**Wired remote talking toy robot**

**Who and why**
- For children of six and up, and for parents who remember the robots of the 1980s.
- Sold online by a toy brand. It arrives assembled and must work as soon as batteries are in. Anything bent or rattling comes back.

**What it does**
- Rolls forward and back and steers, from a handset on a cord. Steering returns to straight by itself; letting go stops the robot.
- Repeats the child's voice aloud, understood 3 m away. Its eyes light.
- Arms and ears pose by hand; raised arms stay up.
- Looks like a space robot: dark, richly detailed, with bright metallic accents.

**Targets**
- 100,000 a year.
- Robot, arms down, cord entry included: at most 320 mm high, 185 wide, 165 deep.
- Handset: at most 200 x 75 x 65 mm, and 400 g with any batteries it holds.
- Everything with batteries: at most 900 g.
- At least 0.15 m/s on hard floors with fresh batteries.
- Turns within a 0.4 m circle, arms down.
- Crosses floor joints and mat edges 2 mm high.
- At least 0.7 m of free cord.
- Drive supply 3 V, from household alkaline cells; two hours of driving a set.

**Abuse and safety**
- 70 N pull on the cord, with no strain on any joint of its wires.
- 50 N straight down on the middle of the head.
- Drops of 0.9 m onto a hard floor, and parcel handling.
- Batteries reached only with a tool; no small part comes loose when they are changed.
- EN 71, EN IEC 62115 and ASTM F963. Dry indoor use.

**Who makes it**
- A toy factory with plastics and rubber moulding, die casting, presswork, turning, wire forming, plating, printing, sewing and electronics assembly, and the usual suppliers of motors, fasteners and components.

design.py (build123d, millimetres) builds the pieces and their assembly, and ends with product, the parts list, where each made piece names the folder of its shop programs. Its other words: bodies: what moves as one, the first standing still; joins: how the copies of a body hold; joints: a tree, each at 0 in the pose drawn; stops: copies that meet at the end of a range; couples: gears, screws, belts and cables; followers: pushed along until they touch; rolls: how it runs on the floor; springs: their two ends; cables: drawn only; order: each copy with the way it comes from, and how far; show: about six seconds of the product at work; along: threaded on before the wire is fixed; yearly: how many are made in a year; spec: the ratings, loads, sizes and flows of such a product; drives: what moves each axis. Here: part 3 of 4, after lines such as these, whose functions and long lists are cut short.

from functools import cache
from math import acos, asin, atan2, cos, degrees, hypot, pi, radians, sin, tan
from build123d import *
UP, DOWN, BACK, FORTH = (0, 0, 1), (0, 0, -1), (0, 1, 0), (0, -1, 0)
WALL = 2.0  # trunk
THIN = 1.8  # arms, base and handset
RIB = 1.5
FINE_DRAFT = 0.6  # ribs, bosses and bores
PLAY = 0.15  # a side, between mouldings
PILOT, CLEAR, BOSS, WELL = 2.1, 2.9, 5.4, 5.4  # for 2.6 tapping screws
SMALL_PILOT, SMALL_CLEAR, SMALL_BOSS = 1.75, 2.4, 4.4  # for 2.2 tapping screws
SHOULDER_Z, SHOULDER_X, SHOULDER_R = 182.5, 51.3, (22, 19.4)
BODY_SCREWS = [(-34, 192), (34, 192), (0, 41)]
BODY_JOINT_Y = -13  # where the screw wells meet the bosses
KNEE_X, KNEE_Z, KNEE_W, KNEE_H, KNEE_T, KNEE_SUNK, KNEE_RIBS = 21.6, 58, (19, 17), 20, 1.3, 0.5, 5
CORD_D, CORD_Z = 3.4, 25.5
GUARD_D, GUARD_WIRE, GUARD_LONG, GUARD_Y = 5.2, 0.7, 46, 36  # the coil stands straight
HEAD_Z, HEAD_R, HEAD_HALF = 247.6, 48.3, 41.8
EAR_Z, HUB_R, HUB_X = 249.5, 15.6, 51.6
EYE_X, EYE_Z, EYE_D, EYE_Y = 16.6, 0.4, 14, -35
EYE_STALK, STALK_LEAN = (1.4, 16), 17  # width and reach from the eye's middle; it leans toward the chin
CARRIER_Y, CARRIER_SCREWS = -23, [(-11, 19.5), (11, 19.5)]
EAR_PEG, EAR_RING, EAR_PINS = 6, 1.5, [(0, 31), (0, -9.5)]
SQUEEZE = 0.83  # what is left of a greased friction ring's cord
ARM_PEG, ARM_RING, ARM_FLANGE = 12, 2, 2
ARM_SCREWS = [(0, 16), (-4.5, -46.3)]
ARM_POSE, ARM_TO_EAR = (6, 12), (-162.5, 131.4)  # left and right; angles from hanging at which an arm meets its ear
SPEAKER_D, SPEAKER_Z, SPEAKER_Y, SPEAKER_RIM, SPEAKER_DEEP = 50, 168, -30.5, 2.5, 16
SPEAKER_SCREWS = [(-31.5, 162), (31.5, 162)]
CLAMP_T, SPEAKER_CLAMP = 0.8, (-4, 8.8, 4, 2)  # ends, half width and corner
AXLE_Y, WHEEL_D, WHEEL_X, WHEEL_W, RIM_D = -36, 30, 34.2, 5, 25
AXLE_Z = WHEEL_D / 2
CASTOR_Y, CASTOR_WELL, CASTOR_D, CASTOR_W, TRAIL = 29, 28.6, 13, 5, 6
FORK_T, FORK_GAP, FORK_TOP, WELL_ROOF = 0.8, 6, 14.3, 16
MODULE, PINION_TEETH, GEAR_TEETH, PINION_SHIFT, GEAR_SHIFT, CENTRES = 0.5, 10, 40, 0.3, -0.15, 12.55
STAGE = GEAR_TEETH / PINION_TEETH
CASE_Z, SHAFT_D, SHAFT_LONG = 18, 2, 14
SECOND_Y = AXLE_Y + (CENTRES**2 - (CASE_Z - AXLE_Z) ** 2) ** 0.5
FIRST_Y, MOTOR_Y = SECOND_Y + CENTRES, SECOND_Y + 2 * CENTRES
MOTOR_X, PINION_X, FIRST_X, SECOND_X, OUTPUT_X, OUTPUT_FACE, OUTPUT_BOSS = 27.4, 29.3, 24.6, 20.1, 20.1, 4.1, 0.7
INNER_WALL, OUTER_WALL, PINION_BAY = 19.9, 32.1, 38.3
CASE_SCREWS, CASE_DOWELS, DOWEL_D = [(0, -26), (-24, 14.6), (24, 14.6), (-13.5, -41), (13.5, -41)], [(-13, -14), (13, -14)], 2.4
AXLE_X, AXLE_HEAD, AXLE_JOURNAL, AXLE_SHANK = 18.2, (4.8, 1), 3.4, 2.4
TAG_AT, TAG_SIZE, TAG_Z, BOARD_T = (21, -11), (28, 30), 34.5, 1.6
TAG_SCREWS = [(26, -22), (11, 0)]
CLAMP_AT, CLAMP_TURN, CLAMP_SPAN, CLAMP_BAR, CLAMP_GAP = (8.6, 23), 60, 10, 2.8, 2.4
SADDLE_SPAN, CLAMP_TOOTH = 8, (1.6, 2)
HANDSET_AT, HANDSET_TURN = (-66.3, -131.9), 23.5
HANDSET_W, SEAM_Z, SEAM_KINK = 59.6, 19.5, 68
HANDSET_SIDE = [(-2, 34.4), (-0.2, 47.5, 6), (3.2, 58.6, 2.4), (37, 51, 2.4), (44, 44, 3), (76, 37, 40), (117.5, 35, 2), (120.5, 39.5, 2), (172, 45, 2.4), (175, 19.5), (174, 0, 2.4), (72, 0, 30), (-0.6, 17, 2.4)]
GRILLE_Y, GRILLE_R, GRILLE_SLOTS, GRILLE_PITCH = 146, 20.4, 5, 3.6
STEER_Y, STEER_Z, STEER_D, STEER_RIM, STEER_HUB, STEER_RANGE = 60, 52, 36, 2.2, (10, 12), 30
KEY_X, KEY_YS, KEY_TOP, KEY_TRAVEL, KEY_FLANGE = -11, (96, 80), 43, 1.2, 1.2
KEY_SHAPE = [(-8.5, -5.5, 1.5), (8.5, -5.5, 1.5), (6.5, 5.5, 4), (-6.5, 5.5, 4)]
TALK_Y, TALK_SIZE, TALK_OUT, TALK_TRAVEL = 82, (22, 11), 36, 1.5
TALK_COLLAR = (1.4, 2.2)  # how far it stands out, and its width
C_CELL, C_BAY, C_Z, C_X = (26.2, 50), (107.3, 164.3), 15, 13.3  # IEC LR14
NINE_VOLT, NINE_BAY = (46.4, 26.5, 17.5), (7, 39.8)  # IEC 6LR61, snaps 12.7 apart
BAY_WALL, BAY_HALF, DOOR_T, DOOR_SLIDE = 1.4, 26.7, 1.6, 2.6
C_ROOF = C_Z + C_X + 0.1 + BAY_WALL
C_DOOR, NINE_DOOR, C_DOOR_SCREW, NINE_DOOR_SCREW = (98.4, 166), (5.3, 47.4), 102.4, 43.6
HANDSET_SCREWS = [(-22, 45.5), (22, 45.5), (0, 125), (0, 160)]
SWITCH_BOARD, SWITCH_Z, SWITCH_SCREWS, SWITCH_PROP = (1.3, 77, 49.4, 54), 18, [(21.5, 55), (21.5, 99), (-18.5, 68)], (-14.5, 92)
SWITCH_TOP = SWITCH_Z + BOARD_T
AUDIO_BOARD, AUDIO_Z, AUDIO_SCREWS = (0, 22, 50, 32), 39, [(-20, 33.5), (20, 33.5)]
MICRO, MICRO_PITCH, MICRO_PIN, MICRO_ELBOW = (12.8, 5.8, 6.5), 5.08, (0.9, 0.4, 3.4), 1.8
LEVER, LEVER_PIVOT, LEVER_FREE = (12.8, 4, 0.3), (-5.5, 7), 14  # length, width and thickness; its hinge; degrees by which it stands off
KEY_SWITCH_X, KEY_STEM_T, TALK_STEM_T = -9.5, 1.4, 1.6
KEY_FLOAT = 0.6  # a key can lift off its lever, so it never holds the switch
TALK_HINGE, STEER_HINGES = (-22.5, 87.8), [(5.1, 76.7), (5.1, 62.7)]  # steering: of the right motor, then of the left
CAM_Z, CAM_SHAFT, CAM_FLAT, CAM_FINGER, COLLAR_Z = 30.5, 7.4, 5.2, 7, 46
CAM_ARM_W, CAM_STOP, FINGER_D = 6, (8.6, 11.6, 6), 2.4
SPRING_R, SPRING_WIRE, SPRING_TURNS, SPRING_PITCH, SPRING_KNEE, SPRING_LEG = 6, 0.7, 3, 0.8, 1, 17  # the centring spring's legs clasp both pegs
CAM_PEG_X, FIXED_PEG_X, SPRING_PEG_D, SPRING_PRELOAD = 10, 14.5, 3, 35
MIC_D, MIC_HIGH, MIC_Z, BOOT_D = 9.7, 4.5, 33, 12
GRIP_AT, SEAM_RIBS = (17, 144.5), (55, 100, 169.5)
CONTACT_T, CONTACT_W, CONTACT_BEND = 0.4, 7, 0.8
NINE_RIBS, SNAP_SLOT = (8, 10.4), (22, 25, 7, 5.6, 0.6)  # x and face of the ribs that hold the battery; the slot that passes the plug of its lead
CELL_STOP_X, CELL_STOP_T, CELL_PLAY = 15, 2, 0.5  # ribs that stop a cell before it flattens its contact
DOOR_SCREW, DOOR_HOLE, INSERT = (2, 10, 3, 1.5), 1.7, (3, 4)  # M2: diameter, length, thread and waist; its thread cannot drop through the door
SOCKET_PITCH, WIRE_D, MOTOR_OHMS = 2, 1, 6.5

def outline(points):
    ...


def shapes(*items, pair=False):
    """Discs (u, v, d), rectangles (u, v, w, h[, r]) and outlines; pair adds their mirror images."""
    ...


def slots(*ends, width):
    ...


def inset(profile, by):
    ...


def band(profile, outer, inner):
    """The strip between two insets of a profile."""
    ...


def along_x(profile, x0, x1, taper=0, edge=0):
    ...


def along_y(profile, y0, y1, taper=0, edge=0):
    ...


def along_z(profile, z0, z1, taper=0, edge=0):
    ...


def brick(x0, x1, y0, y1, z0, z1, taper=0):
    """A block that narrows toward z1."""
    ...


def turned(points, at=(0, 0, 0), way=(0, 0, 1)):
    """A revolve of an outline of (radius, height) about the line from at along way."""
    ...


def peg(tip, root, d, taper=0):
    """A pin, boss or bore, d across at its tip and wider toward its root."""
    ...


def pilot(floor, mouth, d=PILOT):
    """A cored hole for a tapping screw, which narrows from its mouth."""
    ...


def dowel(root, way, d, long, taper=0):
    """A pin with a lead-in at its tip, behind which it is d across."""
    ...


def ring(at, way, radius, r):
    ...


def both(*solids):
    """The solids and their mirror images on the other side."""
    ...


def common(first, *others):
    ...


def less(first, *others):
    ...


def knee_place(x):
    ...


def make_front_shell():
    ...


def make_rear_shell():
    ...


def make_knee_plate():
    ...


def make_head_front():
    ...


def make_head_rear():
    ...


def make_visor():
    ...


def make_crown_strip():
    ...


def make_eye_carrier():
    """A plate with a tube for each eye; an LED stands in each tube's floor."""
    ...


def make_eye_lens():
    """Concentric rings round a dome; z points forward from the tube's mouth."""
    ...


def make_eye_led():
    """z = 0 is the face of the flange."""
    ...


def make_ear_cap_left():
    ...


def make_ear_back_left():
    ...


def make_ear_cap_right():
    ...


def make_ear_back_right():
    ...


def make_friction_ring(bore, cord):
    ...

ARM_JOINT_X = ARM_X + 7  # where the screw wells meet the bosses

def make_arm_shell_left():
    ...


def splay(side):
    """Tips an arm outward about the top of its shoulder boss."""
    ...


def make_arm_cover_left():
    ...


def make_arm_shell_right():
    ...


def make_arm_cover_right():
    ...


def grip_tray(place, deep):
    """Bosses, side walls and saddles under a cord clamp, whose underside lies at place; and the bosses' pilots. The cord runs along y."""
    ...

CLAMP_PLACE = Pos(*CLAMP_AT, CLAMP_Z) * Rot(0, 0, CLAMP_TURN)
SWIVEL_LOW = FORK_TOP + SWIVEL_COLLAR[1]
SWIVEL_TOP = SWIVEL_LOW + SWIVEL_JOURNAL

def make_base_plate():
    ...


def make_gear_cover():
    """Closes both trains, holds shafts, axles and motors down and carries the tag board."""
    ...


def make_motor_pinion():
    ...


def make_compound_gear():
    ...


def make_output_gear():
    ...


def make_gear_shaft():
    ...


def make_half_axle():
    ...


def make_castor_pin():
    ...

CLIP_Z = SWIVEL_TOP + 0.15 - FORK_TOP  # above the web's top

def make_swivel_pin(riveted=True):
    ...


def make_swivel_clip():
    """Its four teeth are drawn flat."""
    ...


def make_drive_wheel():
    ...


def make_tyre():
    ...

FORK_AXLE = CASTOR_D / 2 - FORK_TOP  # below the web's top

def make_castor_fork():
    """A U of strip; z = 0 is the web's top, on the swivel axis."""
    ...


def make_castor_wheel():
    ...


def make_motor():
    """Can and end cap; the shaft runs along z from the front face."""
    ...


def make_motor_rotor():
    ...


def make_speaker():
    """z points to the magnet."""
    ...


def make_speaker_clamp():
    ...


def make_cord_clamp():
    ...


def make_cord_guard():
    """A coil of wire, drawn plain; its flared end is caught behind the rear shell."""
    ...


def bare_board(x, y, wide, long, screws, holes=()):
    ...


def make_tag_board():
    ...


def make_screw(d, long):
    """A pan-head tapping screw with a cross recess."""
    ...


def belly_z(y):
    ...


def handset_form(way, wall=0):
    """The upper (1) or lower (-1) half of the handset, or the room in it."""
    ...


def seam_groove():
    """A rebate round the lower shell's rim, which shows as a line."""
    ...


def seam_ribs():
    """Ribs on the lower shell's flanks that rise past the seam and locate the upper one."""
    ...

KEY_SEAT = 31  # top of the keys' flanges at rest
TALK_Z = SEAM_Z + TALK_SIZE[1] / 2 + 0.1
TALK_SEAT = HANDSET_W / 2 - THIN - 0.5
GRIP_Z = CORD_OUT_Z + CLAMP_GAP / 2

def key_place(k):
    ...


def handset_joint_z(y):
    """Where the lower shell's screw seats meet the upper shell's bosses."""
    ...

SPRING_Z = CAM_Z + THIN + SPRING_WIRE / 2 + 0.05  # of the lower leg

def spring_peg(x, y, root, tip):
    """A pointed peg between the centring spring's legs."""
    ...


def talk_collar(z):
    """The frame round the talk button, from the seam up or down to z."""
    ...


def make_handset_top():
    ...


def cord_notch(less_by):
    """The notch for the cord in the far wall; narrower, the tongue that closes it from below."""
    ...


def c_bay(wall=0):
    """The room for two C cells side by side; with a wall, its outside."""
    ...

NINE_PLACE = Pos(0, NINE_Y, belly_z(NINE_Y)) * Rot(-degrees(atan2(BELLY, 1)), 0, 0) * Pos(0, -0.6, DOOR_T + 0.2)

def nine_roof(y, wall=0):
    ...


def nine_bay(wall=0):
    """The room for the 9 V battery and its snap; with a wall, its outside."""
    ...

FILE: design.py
def sole(y0, y1, low, high, half):
    """A layer that follows the underside."""
    return along_x(outline([(y0, belly_z(y0) + low), (y1, belly_z(y1) + low), (y1, belly_z(y1) + high), (y0, belly_z(y0) + high)]), -half, half)


DOORS = [(C_DOOR[1], C_DOOR[0], C_DOOR_SCREW), (NINE_DOOR[0], NINE_DOOR[1], NINE_DOOR_SCREW)]  # hooked end, screwed end, screw


def door_seats(wall=0):
    """Rebates in which the doors slide, and slots for their hooks; with a wall, the floor that backs them at both ends."""
    seats, slot_half = [], 6.3
    for hook, tail, screw in DOORS:
        way = 1 if hook > tail else -1
        if wall:
            seats.append(sole(tail - way * (DOOR_SLIDE + wall), screw + way * 4, 1, DOOR_T + 0.05 + wall, 28))
            sill = sole(hook - way, hook + way * (0.2 + wall), 1, DOOR_T + 0.05 + wall, 28)
            seats += both(common(sill, brick(slot_half, 30, hook - 4, hook + 4, 0, 30)))
        else:
            seats += [sole(tail - way * DOOR_SLIDE, hook + way * 0.2, -1, DOOR_T + 0.05, 35), sole(hook - way * 4, hook + way * 0.2, 1, 3.6, slot_half)]
    return seats


def contact_places():
    """Each cell contact's foot on the bay's roof; its leg hangs toward the cell."""
    return [Pos(x, y, C_ROOF) * Rot(0, 0, turn) for x in (-C_X + 4, C_X - 4) for y, turn in ((C_BAY[0] + 0.9, 0), (C_BAY[1] - 0.9, 180))]


CONTACT_PEG, STAKE_D, STAKE_HIGH = (0, 5.4, 3), 4.2, 0.8


def contact_peg(staked):
    """The peg through a cell contact's foot: as moulded, or with the head that a hot punch forms."""
    r, head = CONTACT_PEG[2] / 2, STAKE_D / 2
    top = CONTACT_T + STAKE_HIGH * (1 if staked else (head / r) ** 2)
    end = [(r, CONTACT_T), (head, CONTACT_T), (head, top)] if staked else [(r, top)]
    return turned([(0, -0.5), (r, -0.5), *end, (0, top)], (*CONTACT_PEG[:2], 0))


CELL_Y = sum(C_BAY) / 2
NINE_SCREW_Z = belly_z(NINE_DOOR_SCREW) - 0.8
DOOR_SCREW_Z = (0.05, NINE_SCREW_Z + 0.05)  # tops of the heads
GRIP_PLACE = Pos(*GRIP_AT, GRIP_Z)


def door_boss(door, z):
    """The boss for a door screw's insert, which runs into the bay's wall, and its holes: the undone screw slides with the door in a slot under the insert."""
    (hook, tail, y), top = door, z + DOOR_SCREW[1]
    slot, tie = [((0, y), (0, y + way * DOOR_SLIDE * (1 if tail > hook else -1))) for way in (1, -1)]
    low, seat = belly_z(y) + DOOR_T + 0.6, top - INSERT[1]
    boss = [along_z(slots(tie, width=INSERT[0] + 3.4), low, top, FINE_DRAFT), along_z(slots(slot, width=5.4), low - 0.8, seat + BAY_WALL, FINE_DRAFT)]
    return boss, [along_z(slots(slot, width=DOOR_SCREW[0] + 0.7), z, seat, FINE_DRAFT), peg((0, y, seat), (0, y, top + 1), INSERT[0])]


def cell_stops():
    """A rib at each end of each cell, with a ramp that leads the cell in."""
    face, ribs = C_CELL[1] / 2 + CELL_PLAY, []
    for s in (-1, 1):
        side = outline([(CELL_Y + s * y, z) for y, z in ((face - 0.1, C_ROOF), (face + 0.1, 8), (face + 3.4, 3), (face + 4, 3), (face + 4, C_ROOF))])
        ribs.append(common(along_x(side, 0, 30), brick(CELL_STOP_X - CELL_STOP_T / 2 - 0.15, CELL_STOP_X + CELL_STOP_T / 2 + 0.15, 100, 170, C_ROOF, 0, FINE_DRAFT), c_bay(BAY_WALL - 0.4)))
    return both(*ribs)


def make_handset_bottom(staked=True):
    grip, grip_pilots = grip_tray(GRIP_PLACE, GRIP_Z - C_ROOF + 6)
    bosses = [door_boss(door, z) for door, z in zip(DOORS, DOOR_SCREW_Z)]
    with BuildPart() as shell:
        add([less(handset_form(-1), seam_groove()), talk_collar(SEAM_Z - TALK_COLLAR[1])])
        add(handset_form(-1, THIN), mode=Mode.SUBTRACT)
        add([c_bay(BAY_WALL), nine_bay(BAY_WALL), *door_seats(RIB), *seam_ribs()])
        add(common(cord_notch(PLAY), along_x(inset(outline(HANDSET_SIDE), 0.1), -30, 30), brick(0, 30, 171.4, 190, 0, 40, FINE_DRAFT)))
        add(common(brick(-35, 35, NINE_BAY[0] - 1, NINE_BAY[1] + 1, 0, 40), handset_form(-1), sole(0, 50, 1, 30, 28.4)))
        # Bosses
        posts = [peg((x, y, SWITCH_Z), (x, y, belly_z(y) + 1.2), SMALL_BOSS, FINE_DRAFT) for x, y in SWITCH_SCREWS] + [peg((x, y, AUDIO_Z), (x, y, nine_roof(y) + 0.7), SMALL_BOSS, FINE_DRAFT) for x, y in AUDIO_SCREWS]
        posts.append(peg((*SWITCH_PROP, SWITCH_Z), (*SWITCH_PROP, 1.2), 3, FINE_DRAFT))
        posts += [part for boss, _ in bosses for part in boss]
        posts += [brick(-TALK_SEAT - 1, KEY_FLANGE + TALK_TRAVEL - TALK_SEAT + 0.3, y - 0.9, y + 0.9, 1.2, SEAM_Z, FINE_DRAFT) for y in (TALK_Y - 6, TALK_Y + 6)]  # the talk button slides on these
        posts += [peg((x, y, handset_joint_z(y)), (x, y, belly_z(y) + 2), WELL + 2.4, FINE_DRAFT) for x, y in HANDSET_SCREWS[:2]]
        posts += [brick(x - 3.2, x + 3.2, NINE_BAY[1] + 0.5, y, belly_z(y) + 3, nine_roof(NINE_BAY[1]), FINE_DRAFT) for x, y in HANDSET_SCREWS[:2]]
        add(posts + grip)
        holes = [c_bay(), nine_bay(), *door_seats(), *grip_pilots]
        holes += [pilot((x, y, belly_z(y) + 1.6), (x, y, SWITCH_Z + 1), SMALL_PILOT) for x, y in SWITCH_SCREWS] + [pilot((x, y, nine_roof(y) + 1.2), (x, y, AUDIO_Z + 1), SMALL_PILOT) for x, y in AUDIO_SCREWS]
        holes += [hole for _, bores in bosses for hole in bores]
        holes += [peg((x, y, handset_joint_z(y) - THIN), (x, y, 0), WELL, FINE_DRAFT) for x, y in HANDSET_SCREWS[:2]] + [peg((x, y, handset_joint_z(y) - 3), (x, y, handset_joint_z(y) + 1), CLEAR) for x, y in HANDSET_SCREWS]
        holes += [brick(-CONTACT_W / 2 - 0.2, CONTACT_W / 2 + 0.2, -0.6, 3.6, -BAY_WALL - 0.6, 1).moved(place) for place in contact_places()]
        holes += [along_z(shapes(SNAP_SLOT), nine_roof(SNAP_SLOT[1]) - 2, nine_roof(SNAP_SLOT[1]) + 3)]
        add(holes, mode=Mode.SUBTRACT)
        add([contact_peg(staked).moved(place) for place in contact_places()] + cell_stops())
        x, y = NINE_RIBS
        add(common(Compound(both(brick(x - 0.9, x + 0.9, NINE_BAY[0] - 1, y + 0.15, 40, belly_z(y) + 2.7, FINE_DRAFT))), nine_bay(BAY_WALL - 0.4)))
    return shell.part


def door(hook, tail, screw):
    """A plate flush with the underside; its hook slides over the shell's floor."""
    way = 1 if hook > tail else -1
    with BuildPart() as plate:
        add(common(sole(tail, hook, 0, DOOR_T, 35), handset_form(-1)))
        add([sole(hook - way * 1.6, hook, 1, 3.3, 6), sole(hook - way * 1.6, hook + way * 2.2, THIN + 0.15, 3.3, 6)])
        add([sole(screw + way * (6 + 2.4 * k), screw + way * (7.2 + 2.4 * k), -1, 0.4, 9) for k in range(4)], mode=Mode.SUBTRACT)
    return plate.part


def countersink(y, z):
    r = DOOR_HOLE / 2
    return turned([(0, -1), (1.95, -1), (1.95, 0.1), (r, 2.05 - r), (r, 4), (0, 4)], (0, y, z))


def make_cell_door():
    with BuildPart() as plate:
        add(door(*DOORS[0]))
        add(countersink(C_DOOR_SCREW, 0), mode=Mode.SUBTRACT)
    return plate.part


def make_battery_door():
    with BuildPart() as plate:
        add([door(*DOORS[1]), peg((0, NINE_DOOR_SCREW, NINE_SCREW_Z), (0, NINE_DOOR_SCREW, NINE_SCREW_Z + 1.6), 6.2)])
        add(countersink(NINE_DOOR_SCREW, NINE_SCREW_Z), mode=Mode.SUBTRACT)
    return plate.part


def cam_socket(play=0):
    return shapes((0, 0, CAM_SHAFT - 0.4 + 2 * play)) & shapes((0, 0, 10, CAM_FLAT + 2 * play))


HUB_LOW, CAM_TOP = COLLAR_Z + 0.2, COLLAR_Z + 4


def make_steering_wheel():
    """z = 0 is the middle of the rim."""
    r, low, seat = STEER_D / 2 - STEER_RIM, HUB_LOW - STEER_Z, CAM_TOP - STEER_Z
    with BuildPart() as wheel:
        Torus(r, STEER_RIM)
        add([along_z(shapes((0, 0, STEER_HUB[0])), 0, 2.2, 2, 0.6), along_z(shapes((0, 0, STEER_HUB[1])), 0, low, 2)])
        spokes = slots(*[((0, 0), (r * cos(radians(a)) * 0.92, r * sin(radians(a)) * 0.92)) for a in (20, 160, 270)], width=3.6)
        add([along_z(spokes, 0, 1.1), along_z(spokes, 0, -1.1)])
        for angle in (a + 11 * k for a in (60, 240) for k in range(-2, 3)):
            way = Vector(cos(radians(angle)), sin(radians(angle)))
            add(ring(way * r, (-way.Y, way.X, 0), STEER_RIM - 0.25, 0.45))
        add([peg((0, 0, seat + 1.6), (0, 0, 3), WELL, FINE_DRAFT), peg((0, 0, low), (0, 0, 3), CLEAR), along_z(cam_socket(0.1), low - 0.1, seat, FINE_DRAFT)], mode=Mode.SUBTRACT)
    return wheel.part


def make_steering_cam():
    """Stem, stop arm with the spring's peg, and a finger for each steering switch."""
    top, tip, arm = CAM_Z + THIN, SWITCH_TOP + 1.4, FIXED_PEG_X - SPRING_PEG_D / 2 - 1
    with BuildPart() as cam:
        add(along_z(shapes((0, 0, CAM_SHAFT + 6), (arm / 2, 0, arm, CAM_ARM_W)) + slots(((0, -CAM_FINGER), (0, CAM_FINGER)), width=4), CAM_Z, top))
        add([peg((0, 0, HUB_LOW - 0.1), (0, 0, top), CAM_SHAFT, FINE_DRAFT), along_z(cam_socket(), HUB_LOW - 0.2, CAM_TOP, FINE_DRAFT)])
        add([dowel((0, s * CAM_FINGER, CAM_Z), DOWN, FINGER_D, CAM_Z - tip, FINE_DRAFT) for s in (-1, 1)])
        add(spring_peg(CAM_PEG_X, 0, CAM_Z + 0.5, top + 4.4))
        add(pilot((0, 0, CAM_Z - 1), (0, 0, CAM_TOP + 1)), mode=Mode.SUBTRACT)
    return cam.part


def lever_face(along):
    """How far the face of a free lever stands off its hinge, so far along the switch."""
    return along * tan(radians(LEVER_FREE)) + LEVER[2] / 2 / cos(radians(LEVER_FREE))


KEY_PRESS = KEY_TRAVEL / tan(radians(LEVER_FREE))  # from the lever's hinge to the stem's edge: the lever lies flat when the key is down
KEY_STEM_Z = SWITCH_TOP + LEVER_PIVOT[1] + lever_face(KEY_PRESS)


def make_drive_key():
    """A cap with a wide, flat stem that lies on its switch's lever."""
    shape = outline(KEY_SHAPE)
    with BuildPart() as key:
        add([along_z(shape, KEY_SEAT - KEY_FLANGE, KEY_TOP, FINE_DRAFT, 1), along_z(shapes((0, -2, 20, 5)), KEY_SEAT - KEY_FLANGE, KEY_SEAT)])
        add(along_z(inset(shape, 1.3), KEY_SEAT - 2, KEY_TOP - 1.5, FINE_DRAFT), mode=Mode.SUBTRACT)
        add(along_z(shapes((0, 0, 8, KEY_STEM_T)), KEY_STEM_Z, KEY_TOP - 1, -FINE_DRAFT))
    return key.part


def make_talk_button():
    """x points into the handset, from the seat of its flange. The stem pushes on the button's axis, and its ramp slides down past the lever."""
    (long, high), out = TALK_SIZE, TALK_SEAT - TALK_OUT
    reach = TALK_SEAT + TALK_HINGE[0] - lever_face(TALK_HINGE[1] - TALK_Y + TALK_STEM_T / 2)
    stem = outline([(out + 1, -4.3), (KEY_FLANGE - 0.3, -4.3), (reach, -1.8), (reach, 0.6), (KEY_FLANGE - 0.3, 4.3), (out + 1, 4.3)])
    with BuildPart() as button:
        add([along_x(shapes((0, 0, long, high, 2)), KEY_FLANGE, out, FINE_DRAFT, 1.2), along_x(shapes((0, high / 2, long - 5, 4)), 0, KEY_FLANGE)])
        add(along_x(shapes((0, 0, long - 2.8, high - 2.8, 0.8)), 2, out + 1.6, FINE_DRAFT), mode=Mode.SUBTRACT)
        add(common(along_y(stem, -2, 2), along_x(shapes((0, 0, TALK_STEM_T, high)), reach, out, -FINE_DRAFT)))
    return button.part


def micro_pins():
    """Common, normally open and normally closed, from the hinge's end."""
    return [k * MICRO_PITCH for k in (-1, 0, 1)]


def make_microswitch(angled=False):
    """The case stands on z = 0; angled pins turn toward -y."""
    (long, wide, high), (x, z), (w, t, pin) = MICRO, LEVER_PIVOT, MICRO_PIN
    with BuildPart() as case:
        add([brick(-long / 2, long / 2, -wide / 2, wide / 2, 0, high), brick(-2.4, 0, -1.4, 1.4, high, z - LEVER[2] / 2)])
        add([brick(x - 0.8, x + 0.8, s * (LEVER[1] / 2 + 0.1), s * wide / 2, high, z + 0.7) for s in (-1, 1)])
        add(peg((x, -wide, z), (x, wide, z), 0.86), mode=Mode.SUBTRACT)
        for u in micro_pins():
            add(brick(u - w / 2, u + w / 2, -t / 2, t / 2, 0, -MICRO_ELBOW - t / 2 if angled else -pin))
            if angled:
                add(brick(u - w / 2, u + w / 2, 0, -wide / 2 - pin, -MICRO_ELBOW - t / 2, t / 2 - MICRO_ELBOW))
    return case.part


def make_switch_lever():
    """Its hinge is the y axis."""
    long, wide, thick = LEVER
    with BuildPart() as lever:
        add([brick(0, long, -wide / 2, wide / 2, -thick / 2, thick / 2), peg((0, -MICRO[1] / 2, 0), (0, MICRO[1] / 2, 0), 0.8)])
    return lever.part


def lying(x, y):
    """A switch on its side, with its hinge at x, y; the lever points to -y and faces -x."""
    return Plane((x + LEVER_PIVOT[1], y + LEVER_PIVOT[0], SWITCH_TOP + MICRO[1] / 2), x_dir=FORTH, z_dir=(-1, 0, 0)).location


UPRIGHT_SWITCHES = {name: Pos(KEY_SWITCH_X, y + KEY_PRESS - KEY_STEM_T / 2 + LEVER_PIVOT[0], SWITCH_TOP) * Rot(0, 0, -90) for name, y in zip(("forward", "reverse"), KEY_YS)}
LYING_SWITCHES = {name: lying(*hinge) for name, hinge in zip(("talk", "right", "left"), (TALK_HINGE, *STEER_HINGES))}
FREE_LEVER = Pos(LEVER_PIVOT[0], 0, LEVER_PIVOT[1]) * Rot(0, -LEVER_FREE, 0)
MICRO_DRILL = 1.2


def switch_pads():
    """The plated holes of each switch."""
    places = {name: place * Pos(0, 0, -MICRO_ELBOW) for name, place in (UPRIGHT_SWITCHES | LYING_SWITCHES).items()}
    return {name: [tuple((place * Pos(u, 0)).position)[:2] for u in micro_pins()] for name, place in places.items()}


def make_switch_board():
    return bare_board(*SWITCH_BOARD, SWITCH_SCREWS, [(x, y, MICRO_DRILL) for places in switch_pads().values() for x, y in places])


def make_audio_board():
    return bare_board(*AUDIO_BOARD, AUDIO_SCREWS)


CONTACT_FOOT, CONTACT_LEG, CONTACT_TIP, CONTACT_LEAN, CONTACT_LEAD = 13, 15, 5, 10, 30
CONTACT_EYE = CONTACT_PEG[2] + 0.1


def make_cell_contact():
    """A strip whose foot lies on the bay's roof (z = 0) and whose leg springs against a cell."""
    lean, lead, t = radians(CONTACT_LEAN), radians(CONTACT_LEAD), CONTACT_T
    nose = (CONTACT_LEG * sin(lean), t / 2 - CONTACT_LEG * cos(lean))
    with BuildPart() as contact:
        with BuildSketch(Plane.YZ):
            with BuildLine():
                FilletPolyline((CONTACT_FOOT, t / 2), (0, t / 2), nose, (nose[0] - CONTACT_TIP * sin(lead), nose[1] - CONTACT_TIP * cos(lead)), radius=CONTACT_BEND + t / 2)
            trace(line_width=t)
        extrude(amount=CONTACT_W / 2, both=True)
        add(along_z(shapes((*CONTACT_PEG[:2], CONTACT_EYE)), -1, 1), mode=Mode.SUBTRACT)
    return contact.part


def make_microphone():
    with BuildPart() as capsule:
        add([peg((0, 0, 0), (0, 0, MIC_HIGH), MIC_D), *both(peg((2, 0, -1), (2, 0, 0), 1.2))])
    return capsule.part


def make_microphone_boot():
    r = MIC_D / 2 * 0.945
    with BuildPart() as boot:
        add(turned([(r, 0), (BOOT_D / 2, 0), (BOOT_D / 2, MIC_HIGH + 1, 0.4), (3, MIC_HIGH + 1), (3, MIC_HIGH), (r, MIC_HIGH)]))
    return boot.part


def make_c_cell():
    r, long = C_CELL[0] / 2, C_CELL[1]
    with BuildPart() as cell:
        add(turned([(0, 0), (r, 0, 0.8), (r, long - 1.5, 0.8), (3.6, long - 1.5), (3.6, long), (0, long)]))
    return cell.part


def make_nine_volt():
    long, wide, high = NINE_VOLT
    with BuildPart() as battery:
        add(along_x(shapes((0, high / 2, wide, high, 2)), -25.6, long - 25.6))
        add([peg((long - 25.6, y, high / 2), (long - 23.5, y, high / 2), d) for y, d in ((-6.35, 5.7), (6.35, 8))])
    return battery.part


def make_battery_snap():
    long, _, high = NINE_VOLT
    with BuildPart() as snap:
        add(along_x(shapes((0, high / 2, 25, 12, 5.9)), long - 25.2, long - 21.6))
        add([peg((long - 25.6, y, high / 2), (long - 23.5, y, high / 2), d - 0.04) for y, d in ((-6.35, 5.7), (6.35, 8))], mode=Mode.SUBTRACT)
    return snap.part


SPRING_SPAN = SPRING_PEG_D + SPRING_WIRE  # between the legs' middles
SPRING_LAP = degrees(asin((SPRING_SPAN / 2 - SPRING_KNEE) / (SPRING_R + SPRING_KNEE)))  # by which each end of the coil runs past the pegs
SPRING_HIGH = SPRING_PITCH * (SPRING_TURNS + 2 * SPRING_LAP / 360)
SPRING_KNEE_X = (SPRING_R + SPRING_KNEE) * cos(radians(SPRING_LAP))


def make_centring_spring():
    """A torsion spring with two legs, its coil drawn plain; z = 0 is the middle of the lower leg."""
    with BuildPart() as spring:
        add(along_z(band(shapes((0, 0, 2 * SPRING_R + SPRING_WIRE)), 0, SPRING_WIRE), -SPRING_WIRE / 2, SPRING_HIGH + SPRING_WIRE / 2))
        for s, z in ((1, SPRING_HIGH), (-1, 0)):
            with BuildLine(Plane.XY.offset(z)):
                Line((SPRING_LEG, s * SPRING_SPAN / 2), (SPRING_KNEE_X, s * SPRING_SPAN / 2))
                RadiusArc((SPRING_KNEE_X, s * SPRING_SPAN / 2), (SPRING_KNEE_X - SPRING_KNEE * cos(pi / 6), s * (SPRING_SPAN - SPRING_KNEE) / 2), -s * SPRING_KNEE)
            with BuildSketch(Plane((SPRING_LEG, s * SPRING_SPAN / 2, z), z_dir=(1, 0, 0))):
                Circle(SPRING_WIRE / 2 - 0.005)
            sweep()
    return spring.part


def make_door_screw():
    """A captive screw: only its tip is threaded."""
    d, long, thread, waist = DOOR_SCREW
    with BuildPart() as screw:
        add(turned([(0, -long), (d / 2 - 0.2, -long), (d / 2, 0.2 - long), (d / 2, thread - long), (waist / 2, thread - long), (waist / 2, waist / 2 - 2), (1.9, -0.1), (1.9, 0), (0, 0)]))
        add(along_z(shapes((0, 0, d, 0.5), (0, 0, 0.5, d)), -0.7, 1), mode=Mode.SUBTRACT)
    return screw.part


def make_door_insert():
    d, long = INSERT
    with BuildPart() as insert:
        add(along_z(shapes((0, 0, d)) - shapes((0, 0, DOOR_SCREW[0])), -long, 0))
    return insert.part


# Places

HEAD = Pos(0, 0, HEAD_Z)
HANDSET = Pos(*HANDSET_AT) * Rot(0, 0, HANDSET_TURN)
SIDES = (1, -1)  # left, right
ARMS = [Pos(0, 0, SHOULDER_Z) * Rot(angle, 0, 0) * splay(side) for angle, side in zip(ARM_POSE, SIDES)]
EAR = Pos(0, 0, EAR_Z)
CASTOR = Pos(0, CASTOR_Y, FORK_TOP)
CLAMPS = (CLAMP_PLACE, HANDSET * GRIP_PLACE)
STEER = HANDSET * Pos(0, STEER_Y, 0)
TALK = HANDSET * Pos(-TALK_SEAT, TALK_Y, TALK_Z)


def toward(at, way, x_dir=None):
    return Plane(at, x_dir=x_dir, z_dir=way).location


def on_shaft(side, x, y, z, angle=0.0):
    """A place on a cross shaft, facing outward, with its x turned by angle from y toward z."""
    return toward((side * x, y, z), (side, 0, 0), (0, cos(radians(angle)), sin(radians(angle))))


def meshing(wheel_angle, wheel_at, pinion_at):
    """The angle at which a pinion's tooth stands in a gap of its wheel."""
    line = degrees(atan2(wheel_at[1] - pinion_at[1], wheel_at[0] - pinion_at[0]))
    return line - (wheel_angle + 180 / GEAR_TEETH - line - 180) * STAGE


SHAFTS = [(AXLE_Y, AXLE_Z), (SECOND_Y, CASE_Z), (FIRST_Y, CASE_Z), (MOTOR_Y, CASE_Z)]
ANGLES = [0.0]
for wheel_at, pinion_at in zip(SHAFTS, SHAFTS[1:]):
    ANGLES.append(meshing(ANGLES[-1], wheel_at, pinion_at) % (360 / PINION_TEETH))

SHOULDER_RING_X, EAR_RING_X = SHOULDER_X - WALL - ARM_RING * SQUEEZE / 2, HUB_X - WALL - EAR_RING * SQUEEZE / 2
SPEAKER_BACK = SPEAKER_Y + SPEAKER_RIM

if __name__ == "__main__":
    screw, short_screw, clamp_screw, small_screw, door_screw = make_screw(2.6, 10), make_screw(2.6, 8), make_screw(2.2, 8), make_screw(2.2, 6.5), make_door_screw()
    knee_plate, lens, led = make_knee_plate(), make_eye_lens(), make_eye_led()
    shoulder_ring, ear_ring = make_friction_ring(ARM_PEG, ARM_RING), make_friction_ring(EAR_PEG, EAR_RING)
    motor, rotor, pinion, compound, output = make_motor(), make_motor_rotor(), make_motor_pinion(), make_compound_gear(), make_output_gear()
    shaft, axle, wheel, tyre = make_gear_shaft(), make_half_axle(), make_drive_wheel(), make_tyre()
    speaker_clamp, cord_clamp, key, contact, cell = make_speaker_clamp(), make_cord_clamp(), make_drive_key(), make_cell_contact(), make_c_cell()
    upright_switch, angled_switch, lever, insert = make_microswitch(), make_microswitch(True), make_switch_lever(), make_door_insert()
    assembly = Compound(children=[
        Location() * make_front_shell(),  # Front shell-1
        Location() * make_rear_shell(),  # Rear shell-1
        *[knee_place(s * KNEE_X) * knee_plate for s in SIDES],  # Knee plate
        HEAD * make_head_front(),  # Head front-1
        HEAD * make_head_rear(),  # Head rear-1
        HEAD * make_crown_strip(),  # Crown strip-1
        HEAD * make_visor(),  # Visor-1
        HEAD * make_eye_carrier(),  # Eye carrier-1
        *[HEAD * toward((s * EYE_X, EYE_Y + 1.2, EYE_Z), FORTH, (1, 0, 0)) * Rot(0, 0, -s * STALK_LEAN) * lens for s in SIDES],  # Eye lens
        *[HEAD * toward((s * EYE_X, CARRIER_Y + RIB, EYE_Z), FORTH, (1, 0, 0)) * led for s in SIDES],  # Eye LED
        EAR * make_ear_cap_left(),  # Left ear cap-1
        EAR * make_ear_back_left(),  # Left ear back-1
        EAR * make_ear_cap_right(),  # Right ear cap-1
        EAR * make_ear_back_right(),  # Right ear back-1
        *[on_shaft(s, EAR_RING_X, 0, EAR_Z) * ear_ring for s in SIDES],  # Ear friction ring
        ARMS[0] * make_arm_shell_left(),  # Left arm shell-1
        ARMS[0] * make_arm_cover_left(),  # Left arm cover-1

        ARMS[1] * make_arm_shell_right(),  # Right arm shell-1
        ARMS[1] * make_arm_cover_right(),  # Right arm cover-1
        *[on_shaft(s, SHOULDER_RING_X, 0, SHOULDER_Z) * shoulder_ring for s in SIDES],  # Shoulder friction ring
        toward((0, SPEAKER_Y, SPEAKER_Z), BACK, (1, 0, 0)) * make_speaker(),  # Speaker-1
        *[toward((x, SPEAKER_BACK, z), BACK, (-x, 0, SPEAKER_Z - z)) * speaker_clamp for x, z in SPEAKER_SCREWS],  # Speaker clamp
        Location() * make_base_plate(),  # Base plate-1
        Location() * make_gear_cover(),  # Gear cover-1
        *[on_shaft(s, MOTOR_X, *SHAFTS[3], 90) * motor for s in SIDES],  # Motor
        *[on_shaft(s, MOTOR_X, *SHAFTS[3]) * rotor for s in SIDES],  # Motor rotor
        *[on_shaft(s, PINION_X, *SHAFTS[3], ANGLES[3]) * pinion for s in SIDES],  # Motor pinion
        *[on_shaft(s, x, *SHAFTS[k], ANGLES[k]) * compound for s in SIDES for k, x in ((2, FIRST_X), (1, SECOND_X))],  # Compound gear
        *[on_shaft(s, x, *SHAFTS[k]) * shaft for s in SIDES for k, x in ((2, INNER_WALL + 0.1), (1, OUTER_WALL - SHAFT_LONG - 0.15))],  # Gear shaft
        *[on_shaft(s, OUTPUT_X, *SHAFTS[0], ANGLES[0]) * output for s in SIDES],  # Output gear
        *[on_shaft(s, AXLE_X, *SHAFTS[0]) * axle for s in SIDES],  # Half axle
        *[on_shaft(s, WHEEL_X, *SHAFTS[0]) * wheel for s in SIDES],  # Drive wheel
        *[on_shaft(s, WHEEL_X, *SHAFTS[0]) * tyre for s in SIDES],  # Tyre
        CASTOR * make_castor_fork(),  # Castor fork-1
        CASTOR * make_swivel_pin(),  # Swivel pin-1
        CASTOR * Pos(0, 0, CLIP_Z) * make_swivel_clip(),  # Swivel clip-1
        CASTOR * on_shaft(1, 0, TRAIL, FORK_AXLE) * make_castor_wheel(),  # Castor wheel-1
        CASTOR * on_shaft(1, -FORK_GAP / 2 - FORK_T - 0.2, TRAIL, FORK_AXLE) * make_castor_pin(),  # Castor pin-1
        Pos(0, 0, TAG_Z) * make_tag_board(),  # Tag board-1
        *[place * cord_clamp for place in CLAMPS],  # Cord clamp
        toward((0, GUARD_Y, CORD_Z), BACK) * make_cord_guard(),  # Cord guard-1
        HANDSET * make_handset_top(),  # Handset top-1
        HANDSET * make_handset_bottom(),  # Handset bottom-1
        HANDSET * make_cell_door(),  # Cell door-1
        HANDSET * make_battery_door(),  # Battery door-1
        STEER * Pos(0, 0, STEER_Z) * make_steering_wheel(),  # Steering wheel-1
        STEER * make_steering_cam(),  # Steering cam-1
        STEER * Pos(0, 0, SPRING_Z) * make_centring_spring(),  # Centring spring-1
        *[HANDSET * key_place(k) * key for k in (0, 1)],  # Drive key
        TALK * make_talk_button(),  # Talk button-1
        HANDSET * Pos(0, 0, SWITCH_Z) * make_switch_board(),  # Switch board-1
        HANDSET * Pos(0, 0, AUDIO_Z) * make_audio_board(),  # Audio board-1
        *[HANDSET * place * upright_switch for place in UPRIGHT_SWITCHES.values()],  # Microswitch
        *[HANDSET * place * FREE_LEVER * lever for place in UPRIGHT_SWITCHES.values()],  # Microswitch lever
        *[HANDSET * place * angled_switch for place in LYING_SWITCHES.values()],  # Angled microswitch
        *[HANDSET * place * FREE_LEVER * lever for place in LYING_SWITCHES.values()],  # Angled microswitch lever
        *[HANDSET * place * contact for place in contact_places()],  # Cell contact
        *[HANDSET * toward((s * C_X, CELL_Y - s * C_CELL[1] / 2, C_Z), (0, s, 0)) * cell for s in SIDES],  # C cell
        HANDSET * NINE_PLACE * make_nine_volt(),  # Nine volt battery-1
        HANDSET * NINE_PLACE * make_battery_snap(),  # Battery snap-1
        HANDSET * Pos(0, GRILLE_Y, MIC_Z) * make_microphone(),  # Microphone-1
        HANDSET * Pos(0, GRILLE_Y, MIC_Z) * make_microphone_boot(),  # Microphone boot-1
        *[toward((x, BODY_JOINT_Y + WALL, z), BACK) * screw for x, z in BODY_SCREWS],  # Shell screw
        *[HANDSET * toward((x, y, handset_joint_z(y) - (BAY_WALL if y > C_BAY[0] else THIN)), DOWN) * short_screw for x, y in HANDSET_SCREWS],  # Screw
        *[Pos(x, y, CASE_Z + THIN) * short_screw for x, y in CASE_SCREWS],  # Screw
        *[toward((x, SPEAKER_BACK + CLAMP_T, z), BACK) * short_screw for x, z in SPEAKER_SCREWS],  # Screw
        STEER * Pos(0, 0, CAM_TOP + 1.6) * short_screw,  # Screw-12
        *[arm * toward((s * (ARM_JOINT_X - RIB), y, z), (-s, 0, 0)) * small_screw for arm, s in zip(ARMS, SIDES) for y, z in ARM_SCREWS],  # Small screw
        *[HEAD * toward((x, CARRIER_Y + RIB, z), BACK) * small_screw for x, z in CARRIER_SCREWS],  # Small screw
        *[Pos(x, y, TAG_Z + BOARD_T) * small_screw for x, y in TAG_SCREWS],  # Small screw
        *[HANDSET * Pos(x, y, SWITCH_TOP) * small_screw for x, y in SWITCH_SCREWS],  # Small screw
        *[HANDSET * Pos(x, y, AUDIO_Z + BOARD_T) * small_screw for x, y in AUDIO_SCREWS],  # Small screw
        *[place * Pos(s * CLAMP_SPAN / 2, 0, CLAMP_BAR) * clamp_screw for place in CLAMPS for s in SIDES],  # Clamp screw
        *[HANDSET * toward((0, door[2], z), DOWN) * door_screw for door, z in zip(DOORS, DOOR_SCREW_Z)],  # Door screw
        *[HANDSET * Pos(0, door[2], z + DOOR_SCREW[1]) * insert for door, z in zip(DOORS, DOOR_SCREW_Z)],  # Door insert
    ])


def made(name, material, finish, **more):
    return {name: {"folder": name.lower().replace(" ", "_"), "material": material, "finish": finish, **more}}


BLACK, GOLD, RED = "#131315 plastic", "gold", "#b3200c clear"
PIECES = {}
for name in ("Front shell", "Rear shell", "Head front", "Head rear", "Eye carrier", "Left arm shell", "Left arm cover", "Right arm shell", "Right arm cover", "Base plate", "Gear cover", "Drive wheel", "Cord clamp", "Handset top", "Handset bottom", "Cell door", "Battery door", "Steering wheel", "Drive key", "Talk button"):
    PIECES |= made(name, "ABS", BLACK)
for name in ("Crown strip", "Knee plate", "Left ear cap", "Left ear back", "Right ear cap", "Right ear back"):
    PIECES |= made(name, "ABS", GOLD)
for name in ("Motor pinion", "Compound gear", "Output gear", "Steering cam"):
    PIECES |= made(name, "acetal (POM)", "white plastic")
for name in ("Gear shaft", "Half axle", "Swivel pin", "Castor pin"):
    PIECES |= made(name, "cold-heading steel C10C", "nickel")
for name in ("Handset bottom", "Swivel pin"):
    PIECES[name]["set"] = True
PIECES |= made("Cell contact", "phosphor bronze", "nickel", flexible=True)
for name in ("Tag board", "Switch board", "Audio board"):
    PIECES |= made(name, "FR4", "green")
PIECES |= made("Visor", "PC", RED) | made("Castor wheel", "acetal (POM)", BLACK)
PIECES |= made("Eye lens", "PS", "#ff8a3c plastic")  # translucent: it lets the LED's light through
PIECES |= made("Tyre", "rubber NR", "black rubber") | made("Microphone boot", "rubber EPDM", "black rubber")
PIECES |= made("Castor fork", "steel DC01", "zinc steel") | made("Speaker clamp", "steel DC01", "zinc steel")
PIECES |= made("Cord guard", "stainless steel 304", "stainless steel") | made("Centring spring", "stainless steel 304", "stainless steel")
MOTOR = "130-size brushed DC motor 3 V 1.4 W, 7000 rpm at 0.8 mN m, 27 long over the closed rear boss, with single-ended knurled 2 mm shaft"
for name, pins in (("Microswitch", "straight"), ("Angled microswitch", "right-angle")):
    unit = f"subminiature changeover microswitch 12.8 x 5.8 x 6.5, 2 A 30 V, hinge lever 0.8 N, {pins} PCB pins"
    PIECES |= {name: {"bought": unit, "finish": "black plastic", "material": "PBT", "grams": 0.5}, f"{name} lever": {"bought": unit, "finish": "stainless steel", "material": "stainless steel", "grams": 0.1}}
PIECES |= {
    "Motor": {"bought": MOTOR, "finish": "zinc steel", "material": "steel", "grams": 12},
    "Motor rotor": {"bought": MOTOR, "finish": "steel", "material": "steel", "grams": 6},
    "Eye LED": {"bought": "LED 5 mm amber 2 V 20 mA", "finish": "clear", "material": "epoxy", "grams": 0.3},
    "Speaker": {"bought": "loudspeaker 50 mm 8 ohm 0.25 W", "finish": "black paint", "material": "steel", "grams": 28},
    "Microphone": {"bought": "electret microphone capsule 9.7 x 4.5", "finish": "aluminium", "material": "aluminium", "grams": 0.8},
    "C cell": {"bought": "alkaline cell LR14 (C) 1.5 V", "finish": "red paint", "material": "steel", "grams": 65},
    "Nine volt battery": {"bought": "alkaline battery 6LR61 9 V", "finish": "blue paint", "material": "steel", "grams": 45},
    "Battery snap": {"bought": "9 V battery snap with leads", "finish": "black plastic", "material": "PVC", "grams": 2},
    "Shoulder friction ring": {"bought": "ORING 12x2"},
    "Ear friction ring": {"bought": "ORING 6x1.5"},
    "Shell screw": {"bought": "TAPPING 2.6x10"},
    "Screw": {"bought": "TAPPING 2.6x8"},
    "Clamp screw": {"bought": "TAPPING 2.2x8"},
    "Small screw": {"bought": "TAPPING 2.2x6.5"},
    "Door screw": {"bought": "captive countersunk cross-recess screw M2 x 10, waisted, thread 3 long", "finish": "zinc steel", "material": "steel", "grams": 0.2,
                   "threads": [{"male": True, "d": DOOR_SCREW[0], "pitch": 0.4, "from": [0, 0, DOOR_SCREW[2] - DOOR_SCREW[1]], "to": [0, 0, -DOOR_SCREW[1]]}]},
    "Door insert": {"bought": "INSERT M2x4"},
    "Swivel clip": {"bought": "push-on retaining washer for a 2 mm shaft, 6 x 0.3", "finish": "blackened steel", "material": "spring steel", "grams": 0.06},
}


def copies(name, *numbers):
    return [f"{name}-{k}" for k in numbers]


def spot(place, *point):
    return [round(v, 3) for v in (place * Pos(*point)).position]


def heading(place, *way):
    return [round(v, 5) for v in (place * Pos(*way)).position - place.position]


BODIES = {"frame": ["Front shell-1"]}
JOINTS, STOPS, COUPLES, JOINS, DRIVES, FOLLOWERS = [], [], [], [], [], []


def hinge(name, members, at, axis, on="frame", **more):
    BODIES[name] = members
    JOINTS.append({"name": name, "type": "hinge", "on": on, "moves": name, "at": list(at), "axis": list(axis), **more})


for k, (word, s) in enumerate(zip(("left", "right"), SIDES)):
    n, side = k + 1, word.capitalize()
    first, second = copies("Compound gear", 2 * k + 1, 2 * k + 2)
    hinge(f"{word} wheel", [f"{piece}-{n}" for piece in ("Half axle", "Output gear", "Drive wheel", "Tyre")], (s * (OUTER_WALL + 0.7), *SHAFTS[0]), (1, 0, 0))
    hinge(f"{word} second gear", [second], (s * (SECOND_X + 3.5), *SHAFTS[1]), (1, 0, 0))
    hinge(f"{word} first gear", [first], (s * (FIRST_X + 3.5), *SHAFTS[2]), (1, 0, 0))
    hinge(f"{word} rotor", [f"Motor rotor-{n}", f"Motor pinion-{n}"], (s * MOTOR_X, *SHAFTS[3]), (1, 0, 0))
    COUPLES += [{"follows": f"{word} second gear", "drive": f"{word} wheel", "ratio": -STAGE, "between": [second, f"Output gear-{n}"]},
                {"follows": f"{word} first gear", "drive": f"{word} second gear", "ratio": -STAGE, "between": [first, second]},
                {"follows": f"{word} rotor", "drive": f"{word} first gear", "ratio": -STAGE, "between": [f"Motor pinion-{n}", first]}]
    # 0.8 mN m at 7000 rpm, and 1.6 mN m stalled on what cells and cord leave of 3 V; times 64, at 60 percent
    DRIVES.append({"joint": f"{word} wheel", "by": [f"Motor-{n}", f"Motor rotor-{n}"], "rated": 0.03, "peak": 0.06, "speed": 650})
    reach = [ARM_POSE[k] + angle for angle in ARM_TO_EAR]
    STOPS += [{"joint": f"{word} shoulder", "at": angle, "between": [f"{side} arm shell-1", f"{side} ear back-1"]} for angle in reach]
    hinge(f"{word} shoulder", [f"{side} arm shell-1", f"{side} arm cover-1", f"Shoulder friction ring-{n}", *copies("Small screw", 2 * k + 1, 2 * k + 2)], (s * (SHOULDER_X - 1), 0, SHOULDER_Z), (-1, 0, 0), range=reach, holds_by=[f"Shoulder friction ring-{n}", "Front shell-1"])
    hinge(f"{word} ear", [f"{side} ear cap-1", f"{side} ear back-1", f"Ear friction ring-{n}"], (s * (HUB_X - 1), 0, EAR_Z), (1, 0, 0), holds_by=[f"Ear friction ring-{n}", "Head front-1"])
    JOINS += [[f"Motor pinion-{n}", f"Motor rotor-{n}", "press"], [f"Output gear-{n}", f"Half axle-{n}", "press"], [f"Drive wheel-{n}", f"Half axle-{n}", "press"], [f"Tyre-{n}", f"Drive wheel-{n}", "press"],
              [f"{side} ear cap-1", f"{side} ear back-1", "glue"], [f"{side} arm cover-1", f"{side} arm shell-1", "glue"], [f"Knee plate-{n}", "Front shell-1", "glue"], [f"Eye lens-{n}", "Eye carrier-1", "glue"], [f"Eye LED-{n}", "Eye carrier-1", "glue"]]
hinge("castor swivel", ["Castor fork-1", "Swivel pin-1", "Swivel clip-1"], (0, CASTOR_Y, (SWIVEL_LOW + SWIVEL_TOP) / 2), UP)
hinge("castor wheel", ["Castor wheel-1", "Castor pin-1"], (0, CASTOR_Y + TRAIL, CASTOR_D / 2), (1, 0, 0), on="castor swivel")
hinge("steering", ["Steering wheel-1", "Steering cam-1", "Screw-12"], spot(STEER, 0, 0, COLLAR_Z - 5), UP, range=[-STEER_RANGE, STEER_RANGE], holds_by="hand")
STOPS += [{"joint": "steering", "at": s * STEER_RANGE, "between": ["Steering cam-1", "Handset top-1"]} for s in SIDES]
# 12 N mm in the middle and 22 at the stops: either way, the cam's peg takes one leg along and the fixed peg keeps the other.
SPRINGS = [{"copy": "Centring spring-1", "from": ["steering", spot(STEER, SPRING_LEG, SPRING_SPAN / 2, SPRING_Z + SPRING_HIGH)], "to": ["frame", spot(STEER, SPRING_LEG, -SPRING_SPAN / 2, SPRING_Z)], "window": True}]


def slide(name, copy, at, axis, travel, stop, lift=0):
    """A key or button; its switch's lever brings it back."""
    BODIES[name] = [copy]
    JOINTS.append({"name": name, "type": "slide", "on": "frame", "moves": name, "at": at, "axis": list(axis), "range": [-lift, travel], "holds_by": "hand"})
    STOPS.extend([{"joint": name, "at": -lift, "between": [copy, "Handset top-1"]}, {"joint": name, "at": travel, "between": [copy, stop]}])


for n, (name, y) in enumerate(zip(("forward key", "reverse key"), KEY_YS), 1):
    slide(name, f"Drive key-{n}", spot(HANDSET, KEY_X, y, KEY_SEAT + 2), DOWN, KEY_TRAVEL, f"Microswitch-{n}", KEY_FLOAT)  # the lever lies between key and stop
slide("talk button", "Talk button-1", spot(TALK, 0, 0, 0), heading(HANDSET, 1, 0, 0), TALK_TRAVEL, "Handset top-1")
SWITCH_UNITS = []
for piece, switches, pushers in (("Microswitch", UPRIGHT_SWITCHES, copies("Drive key", 1, 2)), ("Angled microswitch", LYING_SWITCHES, ["Talk button-1", "Steering cam-1", "Steering cam-1"])):
    for n, ((name, place), pusher) in enumerate(zip(switches.items(), pushers), 1):
        unit, pivot = [f"{piece}-{n}", f"{piece} lever-{n}"], HANDSET * place * FREE_LEVER
        hinge(f"{name} lever", unit[1:], spot(pivot, 0, 0, 0), heading(pivot, *BACK), range=[0, LEVER_FREE])
        FOLLOWERS.append({"joint": f"{name} lever", "between": [unit[1], pusher], "toward": -1})
        JOINS.append([unit[0], "Switch board-1", "solder"])
        SWITCH_UNITS.append(unit)
JOINS += [["Handset bottom-1", part, "stake"] for part in copies("Cell contact", 1, 2, 3, 4)] + [[part, "Handset bottom-1", "press"] for part in copies("Door insert", 1, 2)]
JOINS += [["Head rear-1", "Head front-1", "glue"], ["Crown strip-1", "Head front-1", "glue"], ["Crown strip-1", "Head rear-1", "glue"], ["Visor-1", "Head front-1", "glue"],
          ["Swivel pin-1", "Castor fork-1", "stake"], ["Swivel clip-1", "Swivel pin-1", "press"], ["Castor pin-1", "Castor wheel-1", "press"], ["Microphone-1", "Microphone boot-1", "press"], ["Microphone boot-1", "Handset top-1", "press"]]
JOINS += [["Battery snap-1", "Nine volt battery-1", "press"]]  # its sprung sockets clip on by hand


def put(names, way=None, travel=30, **more):
    step = {"put": names if isinstance(names, list) else [names], **more}
    return step | {"from": list(way), "travel": travel} if way else step


def group(name, *steps):
    return {"group": name, "steps": list(steps)}


def in_handset(*way):
    return heading(HANDSET, *way)


def side_groups(k):
    n, s, side = k + 1, SIDES[k], ("Left", "Right")[k]
    out, inward = (s, 0, 0), (-s, 0, 0)
    return [
        group(f"axle {n}", put(f"Half axle-{n}"), put(f"Output gear-{n}", out), put(f"Drive wheel-{n}", out), put(f"Tyre-{n}", out)),
        *[group(f"gear {j}", put(f"Gear shaft-{j}"), put(f"Compound gear-{j}", out)) for j in (2 * k + 1, 2 * k + 2)],
        group(f"motor {n}", put([f"Motor-{n}", f"Motor rotor-{n}"]), put(f"Motor pinion-{n}", out)),
        group(f"ear {n}", put(f"{side} ear back-1"), put(f"{side} ear cap-1", out), put(f"Ear friction ring-{n}", inward, 12)),
        group(f"arm {n}", put(f"{side} arm shell-1"), put(f"{side} arm cover-1", heading(ARMS[k], *inward), 40), put(copies("Small screw", 2 * k + 1, 2 * k + 2), heading(ARMS[k], *inward)), put(f"Shoulder friction ring-{n}", inward, 12)),
    ]


def door_path(hook, tail, screw):
    way = DOOR_SLIDE - 0.1 if tail > hook else 0.1 - DOOR_SLIDE
    return [in_handset(0, way, belly_z(screw + way) - belly_z(screw)), [0, 0, -20]]


def train_steps(k):
    """Each shaft drops into its own seats, and rolls into mesh with the one before."""
    return [put([f"@{name}"], UP) for name in (f"axle {k + 1}", f"gear {2 * k + 2}", f"gear {2 * k + 1}", f"motor {k + 1}")]


# The cord comes as a harness, with its guard on it and both plugs fitted. It is laid into both clamps from above, and into the rear shell through the heel's slot.
ORDER = [
    *side_groups(0), *side_groups(1),
    group("castor", put("Castor fork-1"), put("Swivel pin-1", UP), put("Castor wheel-1", DOWN), put("Castor pin-1", (-1, 0, 0))),
    group("chassis", put("Base plate-1"), put(["@castor"], DOWN), put("Swivel clip-1", UP), *train_steps(0), *train_steps(1), put("Gear cover-1", UP), put(copies("Screw", 5, 6, 7, 8, 9), UP),
          put("Tag board-1", UP), put(copies("Small screw", 7, 8), UP), put("Cord guard-1", UP), put("Cord clamp-1", UP), put(copies("Clamp screw", 1, 2), UP)),
    group("eyes", put("Eye carrier-1"), put(copies("Eye lens", 1, 2), FORTH), put(copies("Eye LED", 1, 2), BACK)),
    group("head", put("Head front-1"), put("Visor-1", BACK, 55), put(["@eyes"], BACK, 45), put(copies("Small screw", 5, 6), BACK, 40), put(["@ear 1"], BACK, 70), put(["@ear 2"], BACK, 70), put("Head rear-1", BACK), put("Crown strip-1", UP)),
    group("switches", put("Switch board-1"), *[put(unit, UP) for unit in SWITCH_UNITS]),
    group("microphone", put("Microphone boot-1"), put("Microphone-1", DOWN)),
    group("nine volt", put("Nine volt battery-1"), put("Battery snap-1", in_handset(1, 0, 0))),
    # The snap's plug goes up through its slot before the audio board is fitted; all leads are plugged in while this half is open.
    group("tray", put("Handset bottom-1"), put(copies("Door insert", 1, 2), UP), put(copies("Cell contact", 1, 2, 3, 4), UP), put(["@nine volt"], DOWN, 45), put(["@switches"], UP, 40), put(copies("Small screw", 9, 10, 11), UP, 40),
          put("Audio board-1", UP), put(copies("Small screw", 12, 13), UP), put("Cord clamp-2", UP), put(copies("Clamp screw", 3, 4), UP)),
    # The top lies on its face, so that keys and button stay in their guides while the tray comes on.
    group("handset", put("Handset top-1"), put("Centring spring-1", DOWN), put("Steering cam-1", DOWN, 40), put("Steering wheel-1", UP), put("Screw-12", UP), put(["@microphone"], DOWN), put(copies("Drive key", 1, 2), DOWN, 40), put("Talk button-1", DOWN),
          put(["@tray"], DOWN, 45), put(copies("Screw", 1, 2, 3, 4), DOWN, 50), put(copies("C cell", 1, 2), DOWN, 40),
          put("Cell door-1", path=door_path(*DOORS[0])), put("Door screw-1", DOWN), put("Battery door-1", path=door_path(*DOORS[1])), put("Door screw-2", DOWN)),
    put("Front shell-1"), put(copies("Knee plate", 1, 2), FORTH), put("Speaker-1", BACK, 45), put(copies("Speaker clamp", 1, 2), BACK, 40), put(copies("Screw", 10, 11), BACK, 45),
    put(["@chassis"], BACK, 70), put(["@head"], BACK, 90), put(["@arm 1"], BACK, 90), put(["@arm 2"], BACK, 90), put("Rear shell-1", BACK, 100), put(copies("Shell screw", 1, 2, 3), BACK, 80),
    put(["@handset"], in_handset(-1, 0, 0), 60),
]

SHOW = [
    {"move": {"forward key": KEY_TRAVEL}, "seconds": 0.2},
    {"light": True, "seconds": 0.2},
    {"move": {"left wheel": 450, "right wheel": 450}, "seconds": 1.1, "steady": True},
    {"move": {"forward key": 0, "steering": STEER_RANGE}, "seconds": 0.5},
    {"move": {"steering": 0, "talk button": TALK_TRAVEL}, "seconds": 0.3},
    {"move": {"left shoulder": 75, "right shoulder": 80, "left ear": 70, "right ear": -70}, "seconds": 1.2},
    {"move": {"left shoulder": 0, "right shoulder": 0, "left ear": 0, "right ear": 0, "talk button": 0}, "seconds": 1.2},
    {"move": {"reverse key": KEY_TRAVEL}, "seconds": 0.2},
    {"move": {"left wheel": 0, "right wheel": 0, "castor swivel": 180}, "seconds": 1.1, "steady": True},
    {"move": {"reverse key": 0}, "seconds": 0.2},
]


def cable(points, finish, d=WIRE_D, place=Location()):
    """A cable through points, which runs at each the way from the one before to the next."""
    ways = [(Vector(b) - Vector(p)).normalized() + (Vector(p) - Vector(a)).normalized() for a, p, b in zip(points, points[1:], points[2:])]
    ways = [Vector(points[1]) - Vector(points[0]), *ways, Vector(points[-1]) - Vector(points[-2])]
    return {"d": d, "finish": finish, "through": [["frame", spot(place, *p), heading(place, *way.normalized())] for p, way in zip(points, ways)]}


def socket_pins(x, y, count, turn):
    return [(x + k * cos(radians(turn)), y + k * sin(radians(turn))) for k in (SOCKET_PITCH * (n - (count - 1) / 2) for n in range(count))]


def from_above(socket, z):
    """For each pin of an upright socket, the first two points of its lead."""
    return [[(x, y, z + 0.5), (x, y, z + 8)] for x, y in socket_pins(*socket)]


def from_behind(socket):
    """For each pin of a socket under the audio board, the first two points of its lead."""
    return [[(x, y + 1, AUDIO_Z - 1.5), (x, y + 9, AUDIO_Z - 2.4)] for x, y in socket_pins(*socket)]


def kinked(place):
    """The cord's way through a clamp: over a saddle, under the tooth and over the other saddle."""
    y, z = (SADDLE_SPAN + RIB) / 2, -CLAMP_GAP / 2
    return [spot(place, 0, -y, z), spot(place, 0, 0, z - CLAMP_TOOTH[1]), spot(place, 0, y, z)]
